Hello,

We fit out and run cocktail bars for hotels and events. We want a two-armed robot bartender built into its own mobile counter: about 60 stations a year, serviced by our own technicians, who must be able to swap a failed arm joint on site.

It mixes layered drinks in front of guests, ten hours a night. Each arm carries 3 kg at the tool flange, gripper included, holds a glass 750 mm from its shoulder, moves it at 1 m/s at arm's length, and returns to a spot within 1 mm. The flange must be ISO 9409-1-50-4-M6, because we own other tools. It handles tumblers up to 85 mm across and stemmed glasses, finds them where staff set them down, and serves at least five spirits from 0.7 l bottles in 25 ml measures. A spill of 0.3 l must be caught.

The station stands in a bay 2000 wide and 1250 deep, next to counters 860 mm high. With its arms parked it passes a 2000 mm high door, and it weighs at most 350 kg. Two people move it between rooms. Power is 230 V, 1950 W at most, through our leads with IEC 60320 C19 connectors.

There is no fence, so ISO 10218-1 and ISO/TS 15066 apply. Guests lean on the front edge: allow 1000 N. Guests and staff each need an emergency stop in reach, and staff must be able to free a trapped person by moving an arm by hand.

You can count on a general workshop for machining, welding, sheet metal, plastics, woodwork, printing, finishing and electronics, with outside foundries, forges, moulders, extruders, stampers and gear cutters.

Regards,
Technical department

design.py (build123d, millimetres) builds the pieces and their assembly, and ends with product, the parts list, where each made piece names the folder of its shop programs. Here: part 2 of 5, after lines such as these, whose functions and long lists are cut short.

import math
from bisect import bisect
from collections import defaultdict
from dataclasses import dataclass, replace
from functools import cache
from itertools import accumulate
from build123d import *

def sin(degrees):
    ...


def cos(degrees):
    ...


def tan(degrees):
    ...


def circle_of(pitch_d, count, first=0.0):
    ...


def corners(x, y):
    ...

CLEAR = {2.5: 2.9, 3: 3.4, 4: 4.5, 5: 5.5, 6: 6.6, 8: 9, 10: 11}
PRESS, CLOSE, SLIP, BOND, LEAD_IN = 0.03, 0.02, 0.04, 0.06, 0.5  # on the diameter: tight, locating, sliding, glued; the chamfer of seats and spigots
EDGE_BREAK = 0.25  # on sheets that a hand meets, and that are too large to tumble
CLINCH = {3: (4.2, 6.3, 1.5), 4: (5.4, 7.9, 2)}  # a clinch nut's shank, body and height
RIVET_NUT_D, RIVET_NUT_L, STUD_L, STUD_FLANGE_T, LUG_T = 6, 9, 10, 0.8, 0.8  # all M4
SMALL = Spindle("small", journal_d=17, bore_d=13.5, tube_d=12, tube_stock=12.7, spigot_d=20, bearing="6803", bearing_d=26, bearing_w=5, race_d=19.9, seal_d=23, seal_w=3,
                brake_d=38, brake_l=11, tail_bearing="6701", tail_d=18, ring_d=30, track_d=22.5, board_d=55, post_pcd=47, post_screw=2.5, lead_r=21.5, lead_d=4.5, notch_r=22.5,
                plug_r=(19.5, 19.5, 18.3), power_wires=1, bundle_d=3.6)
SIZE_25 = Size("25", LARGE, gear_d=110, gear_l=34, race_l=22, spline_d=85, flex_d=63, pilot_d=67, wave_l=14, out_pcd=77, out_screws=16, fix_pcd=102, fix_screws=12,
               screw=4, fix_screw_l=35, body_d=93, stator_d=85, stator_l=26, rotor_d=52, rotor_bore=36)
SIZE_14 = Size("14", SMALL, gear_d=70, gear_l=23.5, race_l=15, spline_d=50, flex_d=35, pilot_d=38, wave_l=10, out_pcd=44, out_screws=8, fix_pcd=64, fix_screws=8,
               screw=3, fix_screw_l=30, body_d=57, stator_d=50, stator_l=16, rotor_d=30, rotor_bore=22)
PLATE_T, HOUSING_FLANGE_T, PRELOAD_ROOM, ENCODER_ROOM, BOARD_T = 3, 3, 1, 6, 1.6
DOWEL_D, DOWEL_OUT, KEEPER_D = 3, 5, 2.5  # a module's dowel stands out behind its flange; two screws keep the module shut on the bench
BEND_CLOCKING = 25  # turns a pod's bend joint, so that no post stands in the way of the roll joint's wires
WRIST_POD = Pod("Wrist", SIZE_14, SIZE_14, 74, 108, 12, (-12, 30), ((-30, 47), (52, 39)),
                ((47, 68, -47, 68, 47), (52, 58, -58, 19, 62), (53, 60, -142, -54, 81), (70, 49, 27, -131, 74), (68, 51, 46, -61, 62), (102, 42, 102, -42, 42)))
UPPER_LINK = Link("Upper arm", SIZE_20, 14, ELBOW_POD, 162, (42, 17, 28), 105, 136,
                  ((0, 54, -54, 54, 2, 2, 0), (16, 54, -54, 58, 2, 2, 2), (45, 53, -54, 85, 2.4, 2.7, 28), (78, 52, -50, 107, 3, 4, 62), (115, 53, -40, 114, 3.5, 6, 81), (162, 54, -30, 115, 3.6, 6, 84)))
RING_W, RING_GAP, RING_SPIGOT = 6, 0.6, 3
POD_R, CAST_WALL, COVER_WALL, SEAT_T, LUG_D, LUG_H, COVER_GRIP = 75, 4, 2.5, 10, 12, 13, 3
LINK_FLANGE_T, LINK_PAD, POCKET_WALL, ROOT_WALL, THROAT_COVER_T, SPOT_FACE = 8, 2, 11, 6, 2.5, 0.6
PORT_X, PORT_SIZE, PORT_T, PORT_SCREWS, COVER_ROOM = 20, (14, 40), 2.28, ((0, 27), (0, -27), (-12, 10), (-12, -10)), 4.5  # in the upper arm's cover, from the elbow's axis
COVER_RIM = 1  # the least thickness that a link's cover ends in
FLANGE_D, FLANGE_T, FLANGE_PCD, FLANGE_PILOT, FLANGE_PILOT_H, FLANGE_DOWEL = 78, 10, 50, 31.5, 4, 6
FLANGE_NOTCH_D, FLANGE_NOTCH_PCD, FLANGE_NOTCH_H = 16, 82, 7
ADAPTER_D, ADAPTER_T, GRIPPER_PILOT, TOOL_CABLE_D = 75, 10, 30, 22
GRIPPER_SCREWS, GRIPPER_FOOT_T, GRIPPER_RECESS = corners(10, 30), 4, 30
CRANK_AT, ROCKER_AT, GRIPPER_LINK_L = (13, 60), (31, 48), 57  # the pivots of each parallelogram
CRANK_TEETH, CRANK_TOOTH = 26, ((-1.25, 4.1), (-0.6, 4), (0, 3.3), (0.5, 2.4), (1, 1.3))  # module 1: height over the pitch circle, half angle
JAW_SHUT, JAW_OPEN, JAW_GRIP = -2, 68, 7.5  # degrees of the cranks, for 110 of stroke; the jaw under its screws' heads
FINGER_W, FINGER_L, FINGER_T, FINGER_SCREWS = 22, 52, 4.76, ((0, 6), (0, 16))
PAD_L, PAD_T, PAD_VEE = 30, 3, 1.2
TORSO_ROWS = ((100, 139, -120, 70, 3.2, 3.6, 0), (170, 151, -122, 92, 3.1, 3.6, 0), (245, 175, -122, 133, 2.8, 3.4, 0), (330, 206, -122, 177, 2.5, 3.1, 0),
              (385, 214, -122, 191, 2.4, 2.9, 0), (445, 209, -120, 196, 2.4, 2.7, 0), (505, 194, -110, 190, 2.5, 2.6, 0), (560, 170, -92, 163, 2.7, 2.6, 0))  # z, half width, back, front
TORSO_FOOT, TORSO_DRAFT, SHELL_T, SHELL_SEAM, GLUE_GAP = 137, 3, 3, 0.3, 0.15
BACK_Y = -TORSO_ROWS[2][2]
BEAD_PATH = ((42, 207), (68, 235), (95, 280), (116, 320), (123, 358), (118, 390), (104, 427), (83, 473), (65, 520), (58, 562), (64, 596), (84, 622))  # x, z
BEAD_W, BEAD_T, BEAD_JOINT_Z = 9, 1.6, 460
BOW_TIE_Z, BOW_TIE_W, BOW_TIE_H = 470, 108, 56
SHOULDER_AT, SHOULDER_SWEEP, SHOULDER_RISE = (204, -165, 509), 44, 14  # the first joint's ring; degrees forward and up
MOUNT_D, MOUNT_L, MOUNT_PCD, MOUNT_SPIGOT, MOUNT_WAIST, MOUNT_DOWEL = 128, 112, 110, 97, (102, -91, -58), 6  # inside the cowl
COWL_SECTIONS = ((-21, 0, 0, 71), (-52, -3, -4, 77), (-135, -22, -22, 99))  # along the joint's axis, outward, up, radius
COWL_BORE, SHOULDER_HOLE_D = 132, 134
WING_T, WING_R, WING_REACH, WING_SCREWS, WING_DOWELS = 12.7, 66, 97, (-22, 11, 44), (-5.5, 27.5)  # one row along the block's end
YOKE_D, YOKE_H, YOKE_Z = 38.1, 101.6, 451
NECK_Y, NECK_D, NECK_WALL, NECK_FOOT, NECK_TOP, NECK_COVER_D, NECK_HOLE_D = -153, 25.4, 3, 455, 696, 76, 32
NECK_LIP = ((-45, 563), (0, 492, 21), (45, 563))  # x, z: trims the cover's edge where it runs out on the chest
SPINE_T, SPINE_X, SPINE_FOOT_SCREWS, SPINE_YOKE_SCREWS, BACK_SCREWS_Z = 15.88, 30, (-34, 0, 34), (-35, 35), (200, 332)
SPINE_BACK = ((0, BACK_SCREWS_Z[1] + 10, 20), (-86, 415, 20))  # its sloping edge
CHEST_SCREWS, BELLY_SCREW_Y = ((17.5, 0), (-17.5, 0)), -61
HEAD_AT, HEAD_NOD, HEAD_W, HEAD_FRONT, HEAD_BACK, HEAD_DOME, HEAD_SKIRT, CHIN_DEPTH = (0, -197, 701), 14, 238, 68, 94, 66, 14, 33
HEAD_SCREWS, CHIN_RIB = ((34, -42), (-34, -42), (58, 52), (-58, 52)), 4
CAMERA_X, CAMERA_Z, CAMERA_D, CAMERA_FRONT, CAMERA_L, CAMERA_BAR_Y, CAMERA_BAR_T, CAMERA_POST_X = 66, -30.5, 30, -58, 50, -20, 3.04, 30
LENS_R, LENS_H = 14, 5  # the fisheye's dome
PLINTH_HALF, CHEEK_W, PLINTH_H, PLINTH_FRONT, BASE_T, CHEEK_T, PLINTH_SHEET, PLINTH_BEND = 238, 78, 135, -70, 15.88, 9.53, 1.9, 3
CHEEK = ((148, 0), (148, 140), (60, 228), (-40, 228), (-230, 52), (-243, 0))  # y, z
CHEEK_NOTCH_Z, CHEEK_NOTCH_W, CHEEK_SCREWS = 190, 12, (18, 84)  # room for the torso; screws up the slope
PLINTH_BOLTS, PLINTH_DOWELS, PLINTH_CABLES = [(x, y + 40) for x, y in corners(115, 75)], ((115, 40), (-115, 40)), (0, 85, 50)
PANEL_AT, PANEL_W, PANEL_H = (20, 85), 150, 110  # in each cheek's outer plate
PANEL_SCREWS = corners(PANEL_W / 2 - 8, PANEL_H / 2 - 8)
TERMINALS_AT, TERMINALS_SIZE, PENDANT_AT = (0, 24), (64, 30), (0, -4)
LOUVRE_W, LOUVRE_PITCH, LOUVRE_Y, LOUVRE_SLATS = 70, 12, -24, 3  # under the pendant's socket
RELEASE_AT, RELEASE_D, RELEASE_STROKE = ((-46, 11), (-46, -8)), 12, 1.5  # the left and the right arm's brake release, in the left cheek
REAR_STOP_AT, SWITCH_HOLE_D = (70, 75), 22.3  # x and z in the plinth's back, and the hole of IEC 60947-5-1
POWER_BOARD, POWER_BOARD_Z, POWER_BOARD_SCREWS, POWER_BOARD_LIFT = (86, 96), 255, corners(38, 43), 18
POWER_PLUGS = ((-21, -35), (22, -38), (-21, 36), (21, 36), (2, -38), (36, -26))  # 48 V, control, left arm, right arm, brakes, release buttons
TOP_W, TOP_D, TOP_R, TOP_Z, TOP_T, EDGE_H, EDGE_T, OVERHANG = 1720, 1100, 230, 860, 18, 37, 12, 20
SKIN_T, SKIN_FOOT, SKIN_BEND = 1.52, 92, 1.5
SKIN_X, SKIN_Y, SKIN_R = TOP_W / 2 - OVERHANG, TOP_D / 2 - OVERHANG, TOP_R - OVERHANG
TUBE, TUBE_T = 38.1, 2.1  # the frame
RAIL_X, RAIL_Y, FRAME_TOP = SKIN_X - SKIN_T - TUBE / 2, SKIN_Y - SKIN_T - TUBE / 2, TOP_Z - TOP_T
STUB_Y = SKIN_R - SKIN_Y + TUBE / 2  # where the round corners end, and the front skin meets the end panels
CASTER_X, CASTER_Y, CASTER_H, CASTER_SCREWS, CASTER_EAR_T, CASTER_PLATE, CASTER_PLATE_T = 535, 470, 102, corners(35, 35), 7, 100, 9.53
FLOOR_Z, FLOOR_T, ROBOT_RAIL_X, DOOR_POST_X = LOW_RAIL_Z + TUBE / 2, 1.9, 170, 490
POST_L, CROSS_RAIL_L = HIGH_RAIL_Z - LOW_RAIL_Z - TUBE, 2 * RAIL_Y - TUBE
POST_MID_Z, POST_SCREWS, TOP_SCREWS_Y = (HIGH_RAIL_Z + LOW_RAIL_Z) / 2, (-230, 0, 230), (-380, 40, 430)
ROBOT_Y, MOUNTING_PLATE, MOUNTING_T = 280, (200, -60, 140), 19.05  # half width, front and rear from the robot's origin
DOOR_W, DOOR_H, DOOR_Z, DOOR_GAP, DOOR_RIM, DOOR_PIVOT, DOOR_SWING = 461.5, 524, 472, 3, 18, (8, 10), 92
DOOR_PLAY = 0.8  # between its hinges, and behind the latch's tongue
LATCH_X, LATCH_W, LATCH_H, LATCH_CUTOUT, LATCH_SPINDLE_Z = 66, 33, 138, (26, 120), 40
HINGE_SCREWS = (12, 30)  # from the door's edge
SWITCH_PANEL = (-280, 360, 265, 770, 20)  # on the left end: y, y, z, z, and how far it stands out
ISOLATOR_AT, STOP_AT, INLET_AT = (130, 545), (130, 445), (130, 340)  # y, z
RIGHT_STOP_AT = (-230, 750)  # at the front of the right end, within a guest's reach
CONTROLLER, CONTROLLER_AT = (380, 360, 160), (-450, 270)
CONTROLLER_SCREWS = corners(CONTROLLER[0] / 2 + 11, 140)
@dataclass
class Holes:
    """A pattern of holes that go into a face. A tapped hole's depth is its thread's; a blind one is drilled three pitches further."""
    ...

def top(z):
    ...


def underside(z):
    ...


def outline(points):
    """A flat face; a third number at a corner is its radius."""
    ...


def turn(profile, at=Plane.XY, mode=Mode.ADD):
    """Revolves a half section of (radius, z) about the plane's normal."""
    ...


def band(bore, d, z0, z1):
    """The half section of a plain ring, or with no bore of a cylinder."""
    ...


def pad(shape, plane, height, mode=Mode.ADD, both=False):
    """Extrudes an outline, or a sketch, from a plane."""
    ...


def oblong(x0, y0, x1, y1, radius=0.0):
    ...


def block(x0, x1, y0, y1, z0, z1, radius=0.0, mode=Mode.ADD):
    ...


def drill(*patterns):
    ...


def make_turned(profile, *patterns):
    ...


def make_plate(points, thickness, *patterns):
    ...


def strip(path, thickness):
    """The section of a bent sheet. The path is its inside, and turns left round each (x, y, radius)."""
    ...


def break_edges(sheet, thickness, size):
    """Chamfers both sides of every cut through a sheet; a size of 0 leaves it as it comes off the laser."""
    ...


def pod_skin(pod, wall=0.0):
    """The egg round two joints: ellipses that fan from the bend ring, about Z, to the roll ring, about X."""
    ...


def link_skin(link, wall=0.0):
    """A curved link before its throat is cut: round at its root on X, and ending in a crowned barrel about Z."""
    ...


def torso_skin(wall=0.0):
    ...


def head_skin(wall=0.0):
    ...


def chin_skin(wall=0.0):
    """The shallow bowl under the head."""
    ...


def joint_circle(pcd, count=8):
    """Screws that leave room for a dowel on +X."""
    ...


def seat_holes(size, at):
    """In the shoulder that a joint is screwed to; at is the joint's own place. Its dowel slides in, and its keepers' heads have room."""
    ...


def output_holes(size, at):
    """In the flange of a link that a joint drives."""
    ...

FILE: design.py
# ================================================================ Arms

ALONG_X = Plane((0, 0, 0), x_dir=(0, 0, -1), z_dir=(1, 0, 0))


def pod_joints(pod):
    """For the bend and the roll joint: its size, its place in the pod, and the pod's end face on the joint's own axis."""
    return [(pod.bend, Pos(0, 0, pod.bend_z) * Rot(0, 0, 180), -RING_W), (pod.roll, ALONG_X.offset(pod.roll_x + pod.proud).location, -RING_W - pod.proud)]


def pod_modules(pod):
    """The size and the place of each module as it is screwed in."""
    (bend, bend_at, _), (roll, roll_at, _) = pod_joints(pod)
    return [(bend, bend_at * Rot(0, 0, BEND_CLOCKING)), (roll, roll_at)]


def pod_seam(pod):
    """The parting between a pod and its cover, looking toward the cover."""
    height, slope = pod.seam
    return Plane((0, 0, height), x_dir=(cos(slope), 0, -sin(slope)), z_dir=(-sin(slope), 0, -cos(slope)))


def pod_cover_screws(pod):
    return Holes(pod_seam(pod), [(along, side * across) for along, across in pod.screws for side in (1, -1)], 3, 8, "tap", True)


def pod_holes(pod):
    return [pod_cover_screws(pod), *(holes for size, at in pod_modules(pod) for holes in seat_holes(size, at))]


def seat_profile(size, face, end):
    """The recess for the gear and the bore for the motor, with their lead-ins."""
    recess, bore = size.recess_d / 2, size.body_d / 2
    return [(0, face), (recess + LEAD_IN, face), (recess, face - LEAD_IN), (recess, size.z_seat), (bore + LEAD_IN, size.z_seat), (bore, size.z_seat - LEAD_IN), (bore, end), (0, end)]


def lugs(pod, start, height, d=LUG_D, web=LUG_D - 0.5, draft=0.0):
    """Leaves a boss in a hollow round each cover screw, with a web out to the wall."""
    with BuildSketch(mode=Mode.PRIVATE) as plan:
        for along, across in pod_cover_screws(pod).spots:
            with Locations(Pos(along, across) * Rot(0, 0, math.degrees(math.atan2(across, along - 12)))):
                Circle(d / 2)
                Rectangle(26, web, align=(Align.MIN, Align.CENTER))
    extrude(plan.sketch.moved(pod_seam(pod).offset(start).location), amount=height, taper=-draft, mode=Mode.SUBTRACT)


@cache
def pod_room(pod):
    """The cored hollow of a pod."""
    with BuildPart() as room:
        add(pod_skin(pod, CAST_WALL))
        for size, at, face in pod_joints(pod):
            r, foot = size.recess_d / 2 + CAST_WALL, size.z_seat - SEAT_T
            turn([(0, face + 1), (r + 24, face + 1), (r + 24, min(foot + 30, face)), (r, foot + 10), (r, foot, 2), (0, foot)], Plane(at), Mode.SUBTRACT)
        lugs(pod, -LUG_H, LUG_H + 4)
    return room.part.solids().sort_by(SortBy.VOLUME)[-1]


def make_pod(pod):
    """The cast half of the egg, which joins the seats of its two joints."""
    with BuildPart() as casting:
        add(pod_skin(pod))
        split(bisect_by=pod_seam(pod), keep=Keep.BOTTOM)
        add(pod_room(pod), mode=Mode.SUBTRACT)
        for size, at, face in pod_joints(pod):
            turn(seat_profile(size, face, size.z_seat - SEAT_T), Plane(at), Mode.SUBTRACT)
        drill(*pod_holes(pod))
    return casting.part


def pod_cover_room(pod):
    with BuildPart() as room:
        add(pod_skin(pod, COVER_WALL))
        lugs(pod, -1, 60, 8.8, 1.3, 0.7)
    return room.part


def pod_cover_pins():
    """The half sections of a screw's well, with its draft, and of its hole."""
    return [(0, COVER_GRIP), (3, COVER_GRIP), (3.7, 60), (0, 60)], band(0, CLEAR[3], 0, COVER_GRIP)


def make_pod_cover(pod):
    """The dome over both drives, with four sunk screws."""
    with BuildPart() as cover:
        add(pod_skin(pod))
        split(bisect_by=pod_seam(pod), keep=Keep.TOP)
        add(pod_cover_room(pod), mode=Mode.SUBTRACT)
        for at in pod_cover_screws(pod).places:
            for pin in pod_cover_pins():
                turn(pin, Plane(at), Mode.SUBTRACT)
    return cover.part


def link_joints(link):
    """The size and the place of the roll joint at the root, and of the bend joint at the end."""
    return [(link.root, ALONG_X.offset(link.proud).location), (link.pod.bend, Pos(link.length, 0, link.pod.bend_z) * Rot(0, 0, 90))]


def link_throat(link):
    x, lean, _ = link.throat
    return Plane((x, 0, 0), x_dir=(-sin(lean), 0, -cos(lean)), z_dir=(cos(lean), 0, -sin(lean)))


def link_scoop(link, wider=0.0):
    """In side view, the room that the link leaves for its pod."""
    (x, lean, knee), z = link.throat, link.pod.bend_z + LINK_PAD + wider
    x -= wider / cos(lean)
    return [(x - 80 * tan(lean), -80), (link.length + 80, -80), (link.length + 80, z), (x + z * tan(lean), z, knee + wider)]


def link_cover_screws(link):
    inside = link.r - POCKET_WALL - 3
    return Holes(top(link.cover_z), [(link.length + inside, 0), *((link.pocket_x - inside * cos(50), side * inside * sin(50)) for side in (1, -1))], 3, 7.5, "tap", True)


def throat_screws(link):
    return Holes(link_throat(link), [(0, side * (link.r - 11)) for side in (1, -1)], 3, 7, "tap", True)


def link_holes(link):
    return [link_cover_screws(link), throat_screws(link), *(holes for size, at in link_joints(link) for holes in output_holes(size, at))]


@cache
def link_room(link):
    """The cored hollow of a link: a well at the root, a pocket at the end, and the cable way between them."""
    well, floor = link.r - ROOT_WALL, LINK_FLANGE_T + SPOT_FACE
    (x, lean, knee), z = link.throat, link.pod.bend_z + floor
    x, roof = x - CAST_WALL / cos(lean), link.cover_z - CAST_WALL
    with BuildPart() as room:
        pad([(link.proud + floor + 2, well / 2), (x + well / 2 * tan(lean), well / 2), (x + z * tan(lean), z, knee + 9), (link.pocket_x - 4, z), (link.pocket_x - 4, roof),
             (link.proud + floor + 2, roof)], Plane.XZ, link.r + 5, both=True)
        add(link_skin(link, CAST_WALL + 0.5), mode=Mode.INTERSECT)
        turn(band(0, 2 * well, link.proud + floor, x + well * tan(lean) + 12), ALONG_X)
        with BuildSketch(top(z)):
            with Locations(((link.pocket_x + link.length) / 2, 0)):
                SlotCenterToCenter(link.length - link.pocket_x, 2 * (link.r - POCKET_WALL))
        extrude(amount=40)
        with BuildSketch(ALONG_X):
            with Locations((0, well), (0, -well)):
                SlotOverall(22, 18, rotation=90)
        extrude(amount=90, mode=Mode.SUBTRACT)
        with BuildSketch(top(z)):
            with Locations(*link_cover_screws(link).spots):
                Circle(5)
        extrude(amount=link.cover_z + 3 - z, mode=Mode.SUBTRACT)
    return room.part


def link_blank(link):
    """The link's outside, with a round pad toward its pod."""
    with BuildPart() as blank:
        add(link_skin(link))
        pad(link_scoop(link), Plane.XZ, 80, Mode.SUBTRACT, both=True)
        turn([(0, LINK_PAD), (link.r - 1.5, LINK_PAD), (link.r - 2.5, 0), (0, 0)], Plane(link_joints(link)[1][1]))
    return blank.part


def make_link(link):
    with BuildPart() as casting:
        add(link_blank(link))
        split(bisect_by=top(link.cover_z), keep=Keep.BOTTOM)
        add(link_room(link), mode=Mode.SUBTRACT)
        if link.proud:
            turn(band(0, link.root.gear_d + 2, 0, link.proud), ALONG_X, Mode.SUBTRACT)
        for size, at in link_joints(link):
            r = size.spindle.spigot_d / 2
            turn([(0, 0), (r + LEAD_IN, 0), (r, LEAD_IN), (r, 10), (0, 10)], Plane(at), Mode.SUBTRACT)
        drill(*link_holes(link))
    return casting.part


PORT_AT = Pos(UPPER_LINK.length + PORT_X, 0, UPPER_LINK.cover_z + 1)  # the underside of the port's plate


def port_outline(wider=0.0):
    return oblong(-16 - wider, -31 - wider, 10 + wider, 31 + wider, 6 + wider)


def port_screws():
    return Holes(top(PORT_T), PORT_SCREWS, 2.5, PORT_T, "tap")


def d_sub(wider=0.0):
    """The panel cut-out for a D-sub of nine poles, IEC 60807-3."""
    return [(x * (5 + wider), y * (9.5 - x + wider), 2.5 + wider) for x, y in corners(1, 1)]


def make_port_plate():
    """Behind the window in the upper arm's cover: the place for a socket of the user's own."""
    with BuildPart() as plate:
        pad(port_outline(), Plane.XY, PORT_T)
        pad(d_sub(), Plane.XY, PORT_T, Mode.SUBTRACT)
        drill(port_screws())
    return plate.part


def make_port_cap():
    with BuildPart() as cap:
        pad(d_sub(0.1), top(-1), PORT_T + 1)
        pad(d_sub(1.2), top(PORT_T), 3)
    return cap.part


def make_link_cover(link):
    """The crown over the pocket, with its long sunk panel. The upper arm's has a window at the panel's end."""
    crown, inside, (w, h) = link.rows[-1][3], link.r - POCKET_WALL - 9, PORT_SIZE
    with BuildPart() as cover:
        add(link_skin(link))
        split(bisect_by=top(link.cover_z + COVER_RIM), keep=Keep.TOP)
        extrude(cover.faces().sort_by(Axis.Z)[0], amount=COVER_RIM)
        with BuildSketch(top(link.cover_z)):
            with Locations(((link.pocket_x + link.length) / 2, 0)):
                SlotCenterToCenter(link.length - link.pocket_x, 2 * inside)
            if link is UPPER_LINK:
                add(outline(oblong(link.length, -link.r, link.length + link.r, link.r)), mode=Mode.SUBTRACT)
        extrude(amount=COVER_ROOM, mode=Mode.SUBTRACT)
        block(link.length - 58, link.length + (3 if link is UPPER_LINK else 22), -13, 13, crown - 2.5, crown + 1, 5, Mode.SUBTRACT)
        drill(Holes(top(crown), link_cover_screws(link).spots, CLEAR[3], crown - link.cover_z, counterbore=(6.5, crown - link.cover_z - 2)))
        if link is UPPER_LINK:
            seat = Plane(PORT_AT).offset(PORT_T)
            pad(port_outline(0.3), seat, -10, Mode.SUBTRACT)
            pad(oblong(-w / 2, -h / 2, w / 2, h / 2, 1.5), seat, 10, Mode.SUBTRACT)
            drill(Holes(seat.offset(10), PORT_SCREWS, CLEAR[2.5], 10, counterbore=(5.4, 10 - COVER_WALL)))
    return cover.part


def make_throat_cover(link):
    """The plate over the well at the root."""
    _, lean, knee = link.throat
    flat = (link.pod.bend_z + LINK_PAD - knee * (1 - sin(lean))) / cos(lean)
    with BuildPart() as cover:
        pad(oblong(1 - flat, -80, 90, 80), link_throat(link), THROAT_COVER_T)
        add(link_skin(link, 1), mode=Mode.INTERSECT)
        drill(Holes(link_throat(link).offset(THROAT_COVER_T), throat_screws(link).spots, CLEAR[3], THROAT_COVER_T, countersink=6.72))
    return cover.part


# ---------------------------------------------------------------- Tool flange and gripper


def tool_flange_profile():
    skirt, inside, bore = RING_GAP - WRIST_POD.proud, SIZE_14.gear_d / 2 + 1, SMALL.spigot_d / 2
    return [(FLANGE_D / 2, FLANGE_T, 1.5), (FLANGE_D / 2, skirt, LEAD_IN), (inside, skirt, LEAD_IN), (inside, 0), (bore, 0, LEAD_IN), (bore, FLANGE_T - FLANGE_PILOT_H),
            (FLANGE_PILOT / 2, FLANGE_T - FLANGE_PILOT_H), (FLANGE_PILOT / 2, FLANGE_T, LEAD_IN)]


def tool_flange_holes():
    face = top(FLANGE_T)
    return [Holes(face, circle_of(FLANGE_PCD, 4, 45), 6, FLANGE_T, "tap"), Holes(face, circle_of(FLANGE_PCD, 1, 180), FLANGE_DOWEL, 6, "ream", True),
            Holes(face, joint_circle(SIZE_14.out_pcd), CLEAR[3], FLANGE_T, counterbore=(6, 4)), Holes(face, circle_of(SIZE_14.out_pcd, 1), DOWEL_D, FLANGE_T, "ream")]


def make_tool_flange():
    with BuildPart() as flange:
        turn(tool_flange_profile())
        with BuildSketch(top(FLANGE_T)):
            with PolarLocations(FLANGE_NOTCH_PCD / 2, 4):
                Circle(FLANGE_NOTCH_D / 2)
        extrude(amount=-FLANGE_NOTCH_H, mode=Mode.SUBTRACT)
        drill(*tool_flange_holes())
    return flange.part


def adapter_profile():
    spigot, bore = (FLANGE_PILOT - SLIP) / 2, TOOL_CABLE_D / 2
    return [(ADAPTER_D / 2, ADAPTER_T, LEAD_IN), (ADAPTER_D / 2, 0, LEAD_IN), (spigot, 0), (spigot, -3, LEAD_IN), (bore, -3, LEAD_IN), (bore, ADAPTER_T - 3),
            (GRIPPER_PILOT / 2, ADAPTER_T - 3), (GRIPPER_PILOT / 2, ADAPTER_T, LEAD_IN)]


def adapter_holes():
    face = top(ADAPTER_T)
    return [Holes(face, circle_of(FLANGE_PCD, 4, 45), CLEAR[6], ADAPTER_T, counterbore=(11, 6.5)), Holes(face, circle_of(FLANGE_PCD, 1, 180), FLANGE_DOWEL + 0.1, ADAPTER_T),
            Holes(face, GRIPPER_SCREWS, 4, ADAPTER_T, "tap")]


def make_gripper_adapter():
    return make_turned(adapter_profile(), *adapter_holes())


def pivots(spots, d, length, mode=Mode.ADD):
    """Pins, or their holes, along Y."""
    for x, z in spots:
        turn(band(0, d, -length / 2, length / 2), Plane((x, 0, z), z_dir=(0, 1, 0)), mode)


def make_gripper_body():
    """Holds the motor and the worm; its lead goes back through the flange."""
    with BuildPart() as body:
        turn([(0, GRIPPER_FOOT_T), (ADAPTER_D / 2, GRIPPER_FOOT_T, 1), (ADAPTER_D / 2, 0), ((GRIPPER_PILOT - SLIP) / 2, 0), ((GRIPPER_PILOT - SLIP) / 2, -2.5, LEAD_IN), (0, -2.5)])
        pad([(-29, GRIPPER_FOOT_T), (29, GRIPPER_FOOT_T), (39, 36, 20), (39, 54, 8), (18, 70, 8), (-18, 70, 8), (-39, 54, 8), (-39, 36, 20)], Plane.XZ, 22, both=True)
        block(-45, 45, -14, 14, 39, 80, mode=Mode.SUBTRACT)
        pivots([(side * x, z) for x, z in (CRANK_AT, ROCKER_AT) for side in (1, -1)], 5, 46)
        turn(band(0, TOOL_CABLE_D, -3, GRIPPER_RECESS), mode=Mode.SUBTRACT)
        drill(Holes(top(GRIPPER_FOOT_T), GRIPPER_SCREWS, CLEAR[4], GRIPPER_FOOT_T))
    return body.part


def make_gripper_link(first_tooth=None):
    """Forked at its tip. The hubs of the two cranks are gears in mesh; a rocker's is plain."""
    with BuildPart() as link:
        with BuildSketch(Plane.XZ):
            if first_tooth is None:
                Circle(6)
            else:
                flanks = [(CRANK_AT[0] + rise, side * half) for side in (-1, 1) for rise, half in CRANK_TOOTH[::-side]]
                Polygon(*[circle_of(2 * r, 1, 360 * (k + first_tooth) / CRANK_TEETH + aside)[0] for k in range(CRANK_TEETH) for r, aside in flanks], align=None)
            with Locations((0, GRIPPER_LINK_L / 2)):
                SlotCenterToCenter(GRIPPER_LINK_L, 10, rotation=90)
        extrude(amount=13.9, both=True)
        block(-10, 10, -7.1, 7.1, GRIPPER_LINK_L - 24, GRIPPER_LINK_L + 10, mode=Mode.SUBTRACT)
        pivots([(0, 0), (0, GRIPPER_LINK_L)], 5.06, 30, Mode.SUBTRACT)
    return link.part


JAW_FACE = Plane((-3, 0, 6), x_dir=(0, -1, 0), z_dir=(-1, 0, 0))  # where a finger lies on its jaw


def make_gripper_jaw():
    """Its origin is the pin in the crank."""
    x, z = ROCKER_AT[0] - CRANK_AT[0], ROCKER_AT[1] - CRANK_AT[1]
    with BuildPart() as jaw:
        pad([(-3, -5), (x + 1, z - 8, 4), (x + 8, z + 1, 4), (6, 16), (6, 27, 2), (-3, 27)], Plane.XZ, 7, both=True)
        pivots([(0, 0), (x, z)], 5, 28)
        drill(Holes(Plane(JAW_FACE.location * Pos(0, 0, -20) * Rot(0, 180, 0)), FINGER_SCREWS, CLEAR[3], 20, counterbore=(6, 20 - JAW_GRIP)))
    return jaw.part


def finger_holes():
    return Holes(top(FINGER_T), FINGER_SCREWS, 3, FINGER_T, "tap")


def make_finger():
    return make_plate(oblong(-FINGER_W / 2, 0, FINGER_W / 2, FINGER_L, 2), FINGER_T, finger_holes())


def make_finger_pad():
    """Silicone, with a shallow vee that centres a glass."""
    with BuildPart() as cushion:
        with BuildSketch():
            RectangleRounded(FINGER_W, PAD_L, 2)
        extrude(amount=PAD_T, taper=3)
        pad([(-8, PAD_T), (0, PAD_T - PAD_VEE), (8, PAD_T)], Plane.YZ, FINGER_W, Mode.SUBTRACT, both=True)
    return cushion.part


# ================================================================ Body

FRONTAL = Plane.XZ  # x across, z up, looking forward
SIDEWAYS = Plane.YZ
HEAD = Pos(HEAD_AT) * Rot(HEAD_NOD, 0, 0)


def shoulder(side):
    """The first joint's ring, with X along its axis; side is 1 for the robot's left arm, -1 for its right."""
    x, y, z = SHOULDER_AT
    return Pos(side * x, y, z) * Rot(0, 0, -90 + side * (90 - SHOULDER_SWEEP)) * Rot(0, -SHOULDER_RISE, 0)


def shoulder_joint(side):
    """The same place with Z along the axis, and X toward the yoke block."""
    axis, forward = Plane(shoulder(side)).x_dir, Vector(0, -1, 0)
    return Plane(shoulder(side).position, x_dir=forward - axis * forward.dot(axis), z_dir=axis)


def shoulder_mount_profile():
    relief, seat_end = SIZE_25.body_d / 2 + 0.3, sum(MOUNT_WAIST[1:]) / 2 + 1
    recess = [*seat_profile(SIZE_25, -RING_W, seat_end)[1:-1], (relief, seat_end - 0.5), (relief, -MOUNT_L - 3)]
    spigot = MOUNT_SPIGOT / 2 - 0.1
    return [(MOUNT_D / 2, -RING_W, LEAD_IN), (MOUNT_D / 2, -MOUNT_L, 1), (spigot, -MOUNT_L), (spigot, -MOUNT_L - 3, LEAD_IN), *recess[::-1]]


def shoulder_mount_holes():
    screws, *others = seat_holes(SIZE_25, Pos())
    return [replace(screws, blind=True), *others, Holes(underside(-MOUNT_L), joint_circle(MOUNT_PCD), 6, 14, "tap", True), Holes(underside(-MOUNT_L), circle_of(MOUNT_PCD, 1), MOUNT_DOWEL, 6, "ream", True)]


def make_shoulder_mount():
    """Seats the first joint. Only its front shows beyond the cowl."""
    waist, z0, z1 = MOUNT_WAIST
    with BuildPart() as mount:
        turn(shoulder_mount_profile())
        turn(band(waist, MOUNT_D + 2, z0, z1), mode=Mode.SUBTRACT)
        drill(*shoulder_mount_holes())
    return mount.part


def wing_row(spots, side=1):
    return [(WING_REACH, side * y) for y in spots]


def yoke_wing_holes():
    face = top(WING_T)
    return [Holes(face, joint_circle(MOUNT_PCD), CLEAR[6], WING_T), Holes(face, wing_row(WING_SCREWS), CLEAR[8], WING_T),
            Holes(face, [(MOUNT_PCD / 2, 0), *wing_row(WING_DOWELS)], MOUNT_DOWEL + 0.1, WING_T)]


def make_yoke_wing():
    """Carries a shoulder mount; the right one is turned over."""
    tip = WING_REACH + 13
    with BuildPart() as wing:
        with BuildSketch():
            Circle(WING_R)
            add(outline([(WING_R * cos(66), -WING_R * sin(66)), (tip, WING_SCREWS[0] - 7, 12), (tip, WING_SCREWS[-1] + 11, 12), (WING_R * cos(80), WING_R * sin(80))]))
            Circle(MOUNT_SPIGOT / 2, mode=Mode.SUBTRACT)
        extrude(amount=WING_T)
        drill(*yoke_wing_holes())
    return wing.part


def yoke_block_holes():
    front, back = (Plane((0, NECK_Y + way * YOKE_D / 2, YOKE_Z), x_dir=(1, 0, 0), z_dir=(0, way, 0)) for way in (-1, 1))
    ends, crown = {side: shoulder_joint(side).offset(-MOUNT_L - WING_T) for side in (1, -1)}, YOKE_Z + YOKE_H / 2
    return [Holes(top(crown), [(0, NECK_Y)], 19, YOKE_H, counterbore=(NECK_D + 0.1, crown - NECK_FOOT)),
            Holes(front, [(side * SPINE_X, z) for side in (1, -1) for z in SPINE_YOKE_SCREWS], CLEAR[8], YOKE_D, counterbore=(14, 10)),
            Holes(front, CHEST_SCREWS, CLEAR[4], YOKE_D), Holes(back, [(0, -35), (0, -15)], 6, 8, "tap"),
            *(Holes(end, wing_row(WING_SCREWS, side), 8, 14.5, "tap", True) for side, end in ends.items()),
            *(Holes(end, wing_row(WING_DOWELS, side), MOUNT_DOWEL, 6, "ream", True) for side, end in ends.items())]


def make_yoke_block():
    """Its slanted ends set the angle of the shoulders"""
    with BuildPart() as yoke:
        block(-130, 130, NECK_Y - YOKE_D / 2, NECK_Y + YOKE_D / 2, YOKE_Z - YOKE_H / 2, YOKE_Z + YOKE_H / 2)
        for side in (1, -1):
            split(bisect_by=shoulder_joint(side).offset(-MOUNT_L - WING_T), keep=Keep.BOTTOM)
        drill(*yoke_block_holes())
    return yoke.part


def spine_holes():
    """The plate lies flat: its X is the robot's Y, its Y the robot's Z."""
    def edge(x, y, out):
        return Plane((x, y, SPINE_T / 2), x_dir=(0, 0, 1), z_dir=(*out, 0))
    return [Holes(top(SPINE_T), [(y, POWER_BOARD_Z + z) for y, z in POWER_BOARD_SCREWS], 3, SPINE_T, "tap"),
            *(Holes(edge(y, BASE_T, (0, -1)), [(0, 0)], 8, 20, "tap", True) for y in SPINE_FOOT_SCREWS),
            *(Holes(edge(NECK_Y + YOKE_D / 2, YOKE_Z + z, (-1, 0)), [(0, 0)], 8, 19, "tap", True) for z in SPINE_YOKE_SCREWS),
            *(Holes(edge(BACK_Y - SHELL_T - 0.3, z, (1, 0)), [(0, 0)], 4, 11, "tap", True) for z in BACK_SCREWS_Z)]


def make_spine_plate():
    """Leans forward to the yoke; two fingers reach back to the shell"""
    front, back, crown, (low, high) = NECK_Y + YOKE_D / 2, BACK_Y - SHELL_T - 0.3, YOKE_Z + YOKE_H / 2, BACK_SCREWS_Z
    return make_plate([(-50, BASE_T), (50, BASE_T), (50, low - 10, 10), (back, low - 10), (back, low + 10), (50, low + 10, 10), (50, high - 10, 10), (back, high - 10),
                       (back, high + 10), *SPINE_BACK, (front + 36, crown, 8), (front, crown), (front, 400, 20), (-50, 230, 40)], SPINE_T, *spine_holes())


def plinth_base_holes():
    return [Holes(underside(0), [(side * SPINE_X, -y) for side in (1, -1) for y in SPINE_FOOT_SCREWS], CLEAR[8], BASE_T, counterbore=(14, 8.6)),
            Holes(underside(0), [(x, -y) for x, y in PLINTH_BOLTS], 10, BASE_T, "tap"), Holes(underside(0), [(x, -y) for x, y in PLINTH_DOWELS], 8, BASE_T, "ream")]


def make_plinth_base():
    half, inner, front, back, toe = PLINTH_HALF - CHEEK_T, PLINTH_HALF - CHEEK_W, PLINTH_FRONT, CHEEK[0][0], CHEEK[-1][0] + 5
    x, y, d = PLINTH_CABLES
    return make_plate([(half, toe), (half, back), (-half, back), (-half, toe), (-inner, toe), (-inner, front, 7), (inner, front, 7), (inner, toe)], BASE_T,
                      *plinth_base_holes(), Holes(top(BASE_T), [(x, y)], d, BASE_T))


def make_cable_bush():
    r, end = PLINTH_CABLES[2] / 2, -BASE_T - MOUNTING_T - 2
    return make_turned([(r + 4, 3, 1), (r + 4, 0), (r, 0), (r, end, 1), (r - 3, end, 1), (r - 3, 3, 2)])


def cheek_screw_faces():
    """Where the cover's screws go into the edge of a cheek plate, which lies flat like the spine."""
    (back, _), _, _, (y1, z1), (y0, z0), _ = CHEEK
    up = Vector(y1 - y0, z1 - z0).normalized()
    return [*(Plane(Vector(y0, z0, CHEEK_T / 2) + up * run, x_dir=(0, 0, 1), z_dir=(-up.Y, up.X, 0)) for run in CHEEK_SCREWS), Plane((back, 80, CHEEK_T / 2), x_dir=(0, 0, 1), z_dir=(1, 0, 0))]


def cheek_holes(outer):
    panel = Holes(top(CHEEK_T), [(PANEL_AT[0] + y, PANEL_AT[1] + z) for y, z in PANEL_SCREWS], 4, CHEEK_T, "tap")
    return [Holes(face, [(0, 0)], 4, 10, "tap", True) for face in cheek_screw_faces()] + [panel] * outer


def cheek_path():
    return [CHEEK[0], *((*corner, PLINTH_BEND) for corner in CHEEK[1:-1]), CHEEK[-1]]


def make_cheek_plate(outer):
    """The inner plate stands on the base, and stops under the torso."""
    y, z = PANEL_AT
    with BuildPart() as plate:
        pad(cheek_path(), Plane.XY, CHEEK_T)
        block(y - PANEL_W / 2 + 18, y + PANEL_W / 2 - 18, z - PANEL_H / 2 + 12, z + PANEL_H / 2 - 12, 0, CHEEK_T, 8, Mode.SUBTRACT)
        if not outer:
            block(-300, 300, BASE_T, CHEEK_NOTCH_Z, 0, CHEEK_T, mode=Mode.INTERSECT)
        drill(*cheek_holes(outer))
    return plate.part


def make_cheek_cover(edge_break=EDGE_BREAK):
    """The left one. It is notched where the torso swells over it."""
    (y0, z0), (y1, z1), (y2, _), (y3, z3) = CHEEK[1:5]
    notch = [(y0 + (y1 - y0) * (CHEEK_NOTCH_Z - z0) / (z1 - z0), CHEEK_NOTCH_Z), *cheek_path()[2:4], (y3 + (y2 - y3) * (CHEEK_NOTCH_Z - z3) / (z1 - z3), CHEEK_NOTCH_Z)]
    with BuildPart() as cover:
        pad(strip(cheek_path(), PLINTH_SHEET), SIDEWAYS, CHEEK_W)
        pad(strip(notch, PLINTH_SHEET), SIDEWAYS, CHEEK_NOTCH_W, Mode.SUBTRACT)
        break_edges(cover, PLINTH_SHEET, edge_break)
        drill(*(Holes(Plane(SIDEWAYS.location * face.location).offset(PLINTH_SHEET), [(0, 0), (CHEEK_W - CHEEK_T, 0)], CLEAR[4], PLINTH_SHEET) for face in cheek_screw_faces()))
    return cover.part


def plinth_cover_holes():
    return [Holes(top(PLINTH_H), [(0, BELLY_SCREW_Y)], CLINCH[4][0], PLINTH_SHEET)]


REAR_STOP_FACE = Plane((REAR_STOP_AT[0], CHEEK[0][0], REAR_STOP_AT[1]), x_dir=(1, 0, 0), z_dir=(0, 1, 0))


def make_plinth_cover():
    front, back, roof = PLINTH_FRONT + PLINTH_SHEET, CHEEK[0][0] - PLINTH_SHEET, PLINTH_H - PLINTH_SHEET
    with BuildPart() as cover:
        pad(strip([(back, BASE_T), (back, roof, PLINTH_BEND), (front, roof, PLINTH_BEND), (front, BASE_T)], PLINTH_SHEET), SIDEWAYS, PLINTH_HALF - CHEEK_W, both=True)
        block(-95, 95, -53, 104, roof, PLINTH_H, 25, Mode.SUBTRACT)  # for spine and cables
        drill(*plinth_cover_holes(), Holes(REAR_STOP_FACE, [(0, 0)], SWITCH_HOLE_D, PLINTH_SHEET))
    return cover.part


def louvre_slats():
    return [LOUVRE_Y - k * LOUVRE_PITCH for k in range(LOUVRE_SLATS)]


def make_louvre():
    """Its slats shed drips over the plinth's air inlet."""
    slats = louvre_slats()
    with BuildPart() as louvre:
        block(-LOUVRE_W / 2, LOUVRE_W / 2, slats[-1] - 5, slats[0] + 6, 0, 1.5, 3)
        for y in slats:
            pad([(y + 4, 1.5), (y - 2, 1.5), (y - 2, 4), (y - 0.5, 4)], Plane.YZ, LOUVRE_W / 2 - 4, both=True)
        for y in slats[:-1]:
            block(6 - LOUVRE_W / 2, LOUVRE_W / 2 - 6, y - 6.5, y - 2, 0, 1.5, mode=Mode.SUBTRACT)
    return louvre.part


def make_connector_panel():
    (x, y), (w, h) = TERMINALS_AT, TERMINALS_SIZE
    with BuildPart() as panel:
        block(-PANEL_W / 2, PANEL_W / 2, -PANEL_H / 2, PANEL_H / 2, 0, PLINTH_SHEET, 4)
        block(x - w / 2, x + w / 2, y - h / 2, y + h / 2, 0, PLINTH_SHEET, mode=Mode.SUBTRACT)
        for slat in louvre_slats()[:-1]:
            block(6 - LOUVRE_W / 2, LOUVRE_W / 2 - 6, slat - 6, slat - 2, 0, PLINTH_SHEET, 1.5, Mode.SUBTRACT)
        drill(Holes(top(PLINTH_SHEET), PANEL_SCREWS, CLEAR[4], PLINTH_SHEET), Holes(top(PLINTH_SHEET), [PENDANT_AT], 16.2, PLINTH_SHEET), *connector_holes())
    return panel.part


def connector_holes():
    return [Holes(top(PLINTH_SHEET), [(x + side * reach, y) for side in (1, -1)], CLINCH[3][0], PLINTH_SHEET) for (x, y), reach in ((TERMINALS_AT, TERMINALS_SIZE[0] / 2 + 6), (PENDANT_AT, 14))]


def make_vent_panel():
    with BuildPart() as panel:
        with BuildSketch():
            RectangleRounded(PANEL_W, PANEL_H, 4)
            with Locations((12, 0)):
                with GridLocations(12, 0, 7, 1):
                    SlotOverall(70, 4, rotation=90, mode=Mode.SUBTRACT)
        extrude(amount=PLINTH_SHEET)
        drill(Holes(top(PLINTH_SHEET), PANEL_SCREWS, CLEAR[4], PLINTH_SHEET), Holes(top(PLINTH_SHEET), RELEASE_AT, RELEASE_D + 0.3, PLINTH_SHEET))
    return panel.part

def make_power_board():
    """Fuses each arm, and gathers the signals"""
    (w, h), (x, y) = POWER_BOARD, POWER_PLUGS[0]
    pegs = Holes(top(BOARD_T), [(x + side * 8.02, y - 3.175) for side in (1, -1)], 3, BOARD_T)  # of the Mega-Fit socket
    return make_plate(oblong(-w / 2, -h / 2, w / 2, h / 2, 3), BOARD_T, Holes(top(BOARD_T), POWER_BOARD_SCREWS, 3.2, BOARD_T), pegs)


def make_terminal_block():
    """Passes through the panel, with its plugs outside: the external stop and the safety inputs."""
    w, h = TERMINALS_SIZE
    with BuildPart() as terminals:
        block(0.2 - w / 2, w / 2 - 0.2, 0.2 - h / 2, h / 2 - 0.2, -8, 18)
        block(-w / 2 - 11, w / 2 + 11, -h / 2 - 2, h / 2 + 2, 0, 2, 2)
        block(-w, w, -1, 1, 8, 18, mode=Mode.SUBTRACT)
        drill(Holes(top(2), [(side * (w / 2 + 6), 0) for side in (1, -1)], CLEAR[3], 2), Holes(top(18), [(5.08 * (k - 4.5), y) for k in range(10) for y in (-8, 8)], 3, 6))
    return terminals.part


def make_pendant_socket():
    with BuildPart() as socket:
        turn([(5, 13), (7.5, 13, LEAD_IN), (7.5, 0), (8, 0), (8, -10), (0, -10), (0, 4), (5, 4)])
        block(-19, 19, -10, 10, 0, 2, 5)
        drill(Holes(top(2), [(14, 0), (-14, 0)], CLEAR[3], 2))
    return socket.part


def make_bridging_plug():
    """Closes the pendant's stop circuit while no pendant is plugged in."""
    return make_turned([(0, 23), (9.5, 23, 1.5), (9.5, 5, LEAD_IN), (7.5, 5, 0.3), (7.5, 13), (0, 13)])


def make_release_switch():
    """Shut only while its button is held."""
    r = RELEASE_D / 2
    return make_turned([(4.03, 7), (r, 7, 1), (r, 2), (r + 1.5, 2, 1), (r + 1.5, 0), (r, 0), (r, -10), (5, -10), (5, -18), (0, -18), (0, -2), (4.03, -2)])


def make_release_button():
    return make_turned([(0, 9), (4, 9, LEAD_IN), (4, RELEASE_STROKE - 2), (0, RELEASE_STROKE - 2)])


# ---------------------------------------------------------------- Shells


def torso_half(y0, y1):
    with BuildPart() as half:
        block(-250, 250, y0, y1, TORSO_FOOT, 650)
        add(torso_skin(), mode=Mode.INTERSECT)
        add(torso_skin(SHELL_T), mode=Mode.SUBTRACT)
    return half.part


def front_shell_holes():
    return [*(Holes(shoulder_joint(side), [(0, 0)], SHOULDER_HOLE_D, MOUNT_L + 10) for side in (1, -1)), Holes(top(620), [(0, NECK_Y)], NECK_HOLE_D, 90)]


def make_front_shell():
    """Chest and flanks are one sheet"""
    with BuildPart() as shell:
        add(torso_half(-250, -SHELL_SEAM))
        drill(*front_shell_holes())
    return shell.part


def back_shell_holes():
    return [Holes(Plane((0, BACK_Y + 0.5, 0), x_dir=(-1, 0, 0), z_dir=(0, 1, 0)), [(side * SPINE_X, z) for side in (1, -1) for z in BACK_SCREWS_Z], CLEAR[4], SHELL_T + 3)]


def make_back_shell():
    """Screwed to the spine"""
    with BuildPart() as shell:
        add(torso_half(SHELL_SEAM, 250))
        drill(*back_shell_holes())
    return shell.part


def make_chest_block():
    """Glued inside the chest, and screwed to the yoke from behind"""
    face = NECK_Y - YOKE_D / 2
    with BuildPart() as boss:
        block(-23, 23, face - 40, face, YOKE_Z - 28, YOKE_Z + 28)
        add(torso_skin(SHELL_T + GLUE_GAP), mode=Mode.INTERSECT)
        drill(Holes(Plane((0, face, YOKE_Z), x_dir=(1, 0, 0), z_dir=(0, 1, 0)), CHEST_SCREWS, 5, 10))
    return boss.part


def make_belly_block():
    """Glued inside the shell's lower edge, and screwed to the plinth"""
    with BuildPart() as boss:
        pad([(-120, PLINTH_H), (BELLY_SCREW_Y + 7, PLINTH_H), (BELLY_SCREW_Y + 7, PLINTH_H + 6), (-74, PLINTH_H + 6, 3), (-82, PLINTH_H + 34), (-120, PLINTH_H + 34)], SIDEWAYS, 20, both=True)
        add(torso_skin(SHELL_T + GLUE_GAP), mode=Mode.INTERSECT)
        drill(Holes(top(PLINTH_H + 6), [(0, BELLY_SCREW_Y)], CLEAR[4], 6))
    return boss.part


@cache
def make_cowl():
    """The left one: it flares from the shoulder mount into the torso."""
    with BuildPart() as cowl:
        for x, y, z, radius in COWL_SECTIONS:
            with BuildSketch(Plane((x, y, z), x_dir=(0, 1, 0), z_dir=(1, 0, 0))):
                Circle(radius)
        loft()
        turn([(0, 0), (COWL_BORE / 2, 0), (COWL_BORE / 2, -150), (0, -150)], ALONG_X, Mode.SUBTRACT)
        add(torso_skin(-GLUE_GAP).moved(shoulder(1).inverse()), mode=Mode.SUBTRACT)
    return cowl.part


@cache
def make_bead(upper):
    """Half of the raised bead round the chest, the left one, in two lengths."""
    (x, z), joint = BEAD_PATH[0], BEAD_JOINT_Z
    middle = Edge.make_spline([Vector(*p) for p in BEAD_PATH])
    sides = [[middle @ (k / 24) + (middle % (k / 24)).cross(Vector(0, 0, side * BEAD_W / 2)) for k in range(1, 25)] for side in (1, -1)]
    outer, inner = [(x + 2, z - BEAD_W / 2), *sides[0]], [(x - 2, z + BEAD_W / 2), *sides[1]]
    with BuildPart() as bead:
        with BuildSketch(FRONTAL.offset(35)):
            with BuildLine():
                Spline(*outer)
                Spline(*inner)
                Line(outer[-1], inner[-1])
                Polyline(inner[0], (0.1, inner[0][1]), (0.1, outer[0][1]), outer[0])
            make_face()
            add(outline(oblong(0, joint + 0.1, 200, 700) if upper else oblong(0, 0, 200, joint - 0.1)), mode=Mode.INTERSECT)
        extrude(amount=200, dir=FRONTAL.z_dir)
        add(torso_skin(-GLUE_GAP - BEAD_T), mode=Mode.INTERSECT)
        add(torso_skin(-GLUE_GAP), mode=Mode.SUBTRACT)
    return bead.part


def make_bow_tie():
    w, h, z = BOW_TIE_W / 2, BOW_TIE_H / 2 + 4, BOW_TIE_Z
    chest = FRONTAL.offset(TORSO_ROWS[5][3] - 15)
    with BuildPart() as tie:
        pad([(0, z - 5), (w, z - h, 6), (w, z + h, 6), (0, z + 5), (-w, z + h, 6), (-w, z - h, 6)], chest, 20)
        pad(oblong(-9, z - 12, 9, z + 12, 4), chest, 25)
        add(torso_skin(-GLUE_GAP), mode=Mode.SUBTRACT)
    return tie.part


# ---------------------------------------------------------------- Neck and head


def make_neck():
    """The head stands fixed: the robot's only axes are those of its arms"""
    return make_turned(band(NECK_D - 2 * NECK_WALL, NECK_D, NECK_FOOT, NECK_TOP))


def make_neck_cover():
    """A barrel with a seam, and a domed top cut back to a tongue."""
    r, bore = NECK_COVER_D / 2, NECK_D / 2 + 0.4
    with BuildPart() as cover:
        with BuildSketch(Plane.XZ):
            add(outline([(r - 9, 495), (r, 512, 20), (r, 599), (r - 0.8, 599.8), (r, 600.6), (r, 626, 30), (24, 648, 14), (24, 664), (bore, 664), (bore, 625), (r - 9, 596)]))
        revolve(axis=Axis.Z)
        for side in (1, -1):
            pad([(side * 21, 622, 3), (side * 50, 622), (side * 50, 670), (side * 21, 670)], FRONTAL, 50, Mode.SUBTRACT, both=True)
            turn([(0, 29), (11, 29, 2), (11, 20), (0, 20)], Plane((0, 0, 636), z_dir=(side, 0, 0)))
        add(torso_skin(-GLUE_GAP).moved(Pos(0, -NECK_Y, 0)), mode=Mode.SUBTRACT)
        pad([*NECK_LIP, (NECK_COVER_D, NECK_TOP), (-NECK_COVER_D, NECK_TOP)], FRONTAL, NECK_COVER_D, Mode.INTERSECT, both=True)
        split(bisect_by=Plane(Pos(0, -NECK_Y, 0) * HEAD * Pos(0, 0, -HEAD_SKIRT - 30) * Rot(11, 0, 0) * Pos(0, 0, -6)), keep=Keep.BOTTOM)
    return cover.part


def make_head_shell():
    with BuildPart() as room:
        add(head_skin(COVER_WALL))
        drill(Holes(top(HEAD_DOME), HEAD_SCREWS, 9, HEAD_DOME + HEAD_SKIRT + 5))
    with BuildPart() as shell:
        add(head_skin())
        add(room.part, mode=Mode.SUBTRACT)
        drill(Holes(underside(-HEAD_SKIRT), [(x, -y) for x, y in HEAD_SCREWS], 4, 9))
    return shell.part


def camera_bar_z():
    return CAMERA_Z + CAMERA_D / 2 + 2


def make_chin():
    """The dark underside of the head: two troughs for the cameras, and a socket for the neck."""
    neck, posts = Plane(HEAD.inverse() * Pos(0, NECK_Y, NECK_TOP)), [(side * CAMERA_POST_X, CAMERA_BAR_Y) for side in (1, -1)]
    barrels = [Plane((side * CAMERA_X, CAMERA_FRONT, CAMERA_Z), x_dir=(0, 0, 1), z_dir=(0, 1, 0)) for side in (1, -1)]
    with BuildPart() as room:
        add(chin_skin(COVER_WALL))
        drill(Holes(top(0), [*HEAD_SCREWS, *posts], 11, 60))
        block(-CHIN_RIB / 2, CHIN_RIB / 2, -HEAD_W, HEAD_W, -60, 0, mode=Mode.SUBTRACT)  # ribs carry a knock from the rim to the socket
        block(-HEAD_W, HEAD_W, neck.origin.Y - 4 - CHIN_RIB / 2, neck.origin.Y - 4 + CHIN_RIB / 2, -60, 0, mode=Mode.SUBTRACT)
    with BuildPart() as chin:
        add(chin_skin())
        for barrel in barrels:
            turn([(0, 82), (CAMERA_D / 2 + 2.3, 82, 3), (CAMERA_D / 2 + 2.3, 9), (0, 9)], barrel)
        block(-HEAD_W, HEAD_W, -HEAD_W, HEAD_W, -HEAD_SKIRT, 0, mode=Mode.SUBTRACT)
        add(room.part, mode=Mode.SUBTRACT)
        turn([(0, 3), (NECK_D / 2 + 4, 3), (NECK_D / 2 + 4, -31), (0, -31)], neck)
        turn([(0, 12), (NECK_D / 2, 12), (NECK_D / 2, 3), (NECK_D / 2 - NECK_WALL, 1), (NECK_D / 2 - NECK_WALL, 0), (NECK_D / 2 + 0.1, 0), (NECK_D / 2 + 0.1, -40), (0, -40)], neck, Mode.SUBTRACT)
        for barrel in barrels:
            turn([(0, 79.5), (CAMERA_D / 2 + 0.3, 79.5, 2), (CAMERA_D / 2 + 0.3, -5), (0, -5)], barrel, Mode.SUBTRACT)
            pad(oblong(0, -CAMERA_D / 2 - 0.5, 20, CAMERA_D / 2 + 0.5), barrel.offset(14), 62, Mode.SUBTRACT)
        for x, y in posts:
            turn(band(0, 9, -HEAD_SKIRT - 1, camera_bar_z()), Plane((x, y, 0)))
        drill(Holes(underside(-60), [(x, -y) for x, y in HEAD_SCREWS], CLEAR[3], 60, counterbore=(6.5, 60 - HEAD_SKIRT - 6)), Holes(top(camera_bar_z()), posts, 4, 8))
    return chin.part


def camera_screws():
    return Holes(top(CAMERA_D / 2 + 2), [(0, 5), (0, -5)], 3, 6, "tap")


def make_camera():
    """Its origin is on its axis, under the mounting pad; it looks along -Y. The fisheye takes in the guests, the measures and the glass at the plinth's foot."""
    r = CAMERA_D / 2
    with BuildPart() as camera:
        turn([(0, CAMERA_L), (r, CAMERA_L, 1), (r, 0, 1), (0, 0)], Plane((0, CAMERA_FRONT - CAMERA_BAR_Y, 0), z_dir=(0, 1, 0)))
        with Locations((0, CAMERA_FRONT - CAMERA_BAR_Y + LENS_R - LENS_H, 0)):
            Sphere(LENS_R)
        block(-5, 5, -10, 10, r - 2, r + 2)
        drill(camera_screws())
    return camera.part


def camera_bar_holes():
    return Holes(top(CAMERA_BAR_T), [(side * x, y) for x, y in ((CAMERA_X, 5), (CAMERA_X, -5), (CAMERA_POST_X, 0)) for side in (1, -1)], CLEAR[3], CAMERA_BAR_T)


def make_camera_bar():
    """Keeps the stereo pair's base line"""
    return make_plate(oblong(-CAMERA_X - 8, -11, CAMERA_X + 8, 11, 3), CAMERA_BAR_T, camera_bar_holes())


# ================================================================ Cabinet


def make_tube(length, *patterns, wall=TUBE_T, across=TUBE):
    """Square tube along Z, about its middle."""
    with BuildPart() as tube:
        with BuildSketch():
            RectangleRounded(across, across, wall + 1)
            RectangleRounded(across - 2 * wall, across - 2 * wall, 1, mode=Mode.SUBTRACT)
        extrude(amount=length / 2, both=True)
        drill(*patterns)
    return tube.part


def tube_face(x, y):
    return Plane((x * TUBE / 2, y * TUBE / 2, 0), x_dir=(0, 0, 1), z_dir=(x, y, 0))


def rear_post_holes():
    return [Holes(tube_face(0, 1), [(z, 0) for z in POST_SCREWS], RIVET_NUT_D, TUBE_T)]


def door_post_holes():
    """In both sides, so that one post serves either door."""
    heights = [DOOR_Z - POST_MID_Z + end * (DOOR_H / 2 + run) + DOOR_PLAY * (end > 0) for end in (1, -1) for run in HINGE_SCREWS]
    return [Holes(tube_face(x, 0), [(z, x * (TUBE / 2 + SKIN_T - DOOR_PIVOT[1])) for z in heights], RIVET_NUT_D, TUBE_T) for x in (1, -1)]


def bearer_holes():
    """The worktop's screws pass the lower wall, and bear inside the upper one."""
    spots = [(y, 0) for y in TOP_SCREWS_Y]
    return [Holes(tube_face(1, 0), spots, CLEAR[4], TUBE_T), Holes(tube_face(-1, 0), spots, 11, TUBE_T)]


def frame_tubes():
    """The cutting list: length, and holes."""
    return {"Front rail": [2 * (SKIN_X - SKIN_R)], "Rear rail": [2 * RAIL_X + TUBE], "Cross rail": [CROSS_RAIL_L], "Bearer": [CROSS_RAIL_L, *bearer_holes()],
            "Side rail": [RAIL_Y - STUB_Y], "Stub rail": [RAIL_X - CASTER_X - TUBE], "Post": [POST_L], "Rear post": [POST_L, *rear_post_holes()], "Door post": [POST_L, *door_post_holes()]}


def caster_plate_holes():
    return [Holes(top(CASTER_PLATE_T), CASTER_SCREWS, 8, CASTER_PLATE_T, "tap")]


def make_caster_plate():
    return make_plate(oblong(-CASTER_PLATE / 2, -CASTER_PLATE / 2, CASTER_PLATE / 2, CASTER_PLATE / 2, 5), CASTER_PLATE_T, *caster_plate_holes())


def mounting_plate_holes():
    return [Holes(top(MOUNTING_T), PLINTH_BOLTS, CLEAR[10], MOUNTING_T), Holes(top(MOUNTING_T), PLINTH_DOWELS, 8.1, MOUNTING_T)]


def make_mounting_plate():
    """Stands through the worktop, so that the frame alone carries the robot"""
    (half, front, rear), (x, y, d) = MOUNTING_PLATE, PLINTH_CABLES
    return make_plate(oblong(-half, front, half, rear, 10), MOUNTING_T, *mounting_plate_holes(), Holes(top(MOUNTING_T), [(x, y)], d + 3, MOUNTING_T))


POSTS = {"Door post": [(side * DOOR_POST_X, -RAIL_Y) for side in (1, -1)],
         "Rear post": [(side * x, RAIL_Y) for side in (1, -1) for x in (RAIL_X, ROBOT_RAIL_X)] + [(CASTER_X, STUB_Y), (-CASTER_X, STUB_Y)],  # the last two carry the electrical panel
         "Post": [(RAIL_X, STUB_Y), (-RAIL_X, STUB_Y), (0, DOOR_RIM - SKIN_Y + TUBE / 2)]}  # the last one is the doors' stop


def floor_holes():
    return [Holes(top(FLOOR_T), [(CONTROLLER_AT[0] + x, CONTROLLER_AT[1] + y) for x, y in CONTROLLER_SCREWS], CLINCH[4][0], FLOOR_T)]


def make_floor():
    x, y, radius = SKIN_X - 6, SKIN_Y - 6, SKIN_R - 6
    with BuildPart() as floor:
        with BuildSketch():
            add(outline([(x, y), (-x, y), (-x, -y, radius), (x, -y, radius)]))
            with Locations(*(spot for spots in POSTS.values() for spot in spots), (0, -RAIL_Y)):
                RectangleRounded(TUBE + 12, TUBE + 12, 3, mode=Mode.SUBTRACT)
        extrude(amount=FLOOR_T)
        drill(*floor_holes())
    return floor.part


def make_front_skin(edge_break=EDGE_BREAK):
    """Rolled round both corners, with the doorway cut out."""
    x, y, radius, half = SKIN_X - SKIN_T, SKIN_Y - SKIN_T, SKIN_R - SKIN_T, DOOR_W + 1.5 * DOOR_GAP
    with BuildPart() as skin:
        pad(strip([(-x, STUB_Y - 0.5), (-x, -y, radius), (x, -y, radius), (x, STUB_Y - 0.5)], SKIN_T), top(SKIN_FOOT), FRAME_TOP - 1 - SKIN_FOOT)
        block(-half, half, -SKIN_Y, -y, DOOR_Z - DOOR_H / 2 - DOOR_GAP, DOOR_Z + DOOR_H / 2 + DOOR_GAP, mode=Mode.SUBTRACT)
        break_edges(skin, SKIN_T, edge_break)
    return skin.part


def make_end_panel(with_window, edge_break=EDGE_BREAK):
    """Lies flat: its X is the cabinet's Y. The left one is open behind the switches, and the right one bears a stop."""
    with BuildPart() as panel:
        block(STUB_Y + 0.5, SKIN_Y - SKIN_T, SKIN_FOOT, FRAME_TOP - 1, 0, SKIN_T)
        if with_window:
            block(INLET_AT[0] - 90, INLET_AT[0] + 90, INLET_AT[1] - 50, ISOLATOR_AT[1] + 80, 0, SKIN_T, 12, Mode.SUBTRACT)
        else:
            drill(Holes(top(SKIN_T), [RIGHT_STOP_AT], SWITCH_HOLE_D, SKIN_T))
        break_edges(panel, SKIN_T, edge_break)
    return panel.part


def back_panel_screws():
    return Holes(top(SKIN_T), [(x, POST_MID_Z + z) for x, y in POSTS["Rear post"] if y == RAIL_Y for z in POST_SCREWS], CLEAR[4], SKIN_T)


def make_back_panel(edge_break=EDGE_BREAK):
    """With vents low and high"""
    with BuildPart() as panel:
        with BuildSketch():
            add(outline(oblong(-SKIN_X, SKIN_FOOT, SKIN_X, TOP_Z - TOP_T - 1, 2)))
            with Locations(*((x, POST_MID_Z + z) for x, z in corners(500, 230))):
                with GridLocations(24, 0, 10, 1):
                    SlotOverall(80, 6, rotation=90, mode=Mode.SUBTRACT)
        extrude(amount=SKIN_T)
        break_edges(panel, SKIN_T, edge_break)
        drill(back_panel_screws())
    return panel.part


def pan(width, height, depth, thickness, radius=SKIN_BEND):
    """A sheet with four edges folded up along Z; its corners are relieved."""
    relief = thickness + radius + 0.5
    for plane, half, other in ((Plane.XZ, width / 2, height / 2), (Plane.YZ, height / 2, width / 2)):
        inside = half - thickness
        pad(strip([(-inside, depth), (-inside, thickness, radius), (inside, thickness, radius), (inside, depth)], thickness), plane, other - relief, both=True)


SWITCH_PLANE = Plane((-SKIN_X - SWITCH_PANEL[4], sum(SWITCH_PANEL[:2]) / 2, sum(SWITCH_PANEL[2:4]) / 2), x_dir=(0, 1, 0), z_dir=(1, 0, 0))


def on_switch_panel(spot):
    return spot[0] - SWITCH_PLANE.origin.Y, spot[1] - SWITCH_PLANE.origin.Z


def inlet_holes():
    x, y = on_switch_panel(INLET_AT)
    return [Holes(underside(0), [(x + 21, -y), (x - 21, -y)], CLINCH[3][0], SKIN_T)]


def make_switch_panel():
    (y0, y1, z0, z1, depth), (x, y) = SWITCH_PANEL, on_switch_panel(INLET_AT)
    with BuildPart() as panel:
        pan(y1 - y0, z1 - z0, depth, SKIN_T)
        block(x - 16.2, x + 16.2, y - 12.2, y + 12.2, 0, SKIN_T, 2, Mode.SUBTRACT)  # for an IEC 60320 C20 inlet
        drill(Holes(top(SKIN_T), [on_switch_panel(ISOLATOR_AT), on_switch_panel(STOP_AT)], SWITCH_HOLE_D, SKIN_T), *inlet_holes())
    return panel.part


def make_door():
    """Its hinges are toward +X; the other door is the same, turned over."""
    pivot, latch, (w, h) = DOOR_W / 2 - DOOR_PIVOT[0], LATCH_X - (DOOR_W + DOOR_GAP) / 2, LATCH_CUTOUT
    with BuildPart() as door:
        pan(DOOR_W, DOOR_H, DOOR_RIM, SKIN_T)
        block(latch - w / 2, latch + w / 2, -h / 2, h / 2, 0, SKIN_T, mode=Mode.SUBTRACT)
        pivots([(pivot, DOOR_PIVOT[1])], 6.2, DOOR_H, Mode.SUBTRACT)
    return door.part
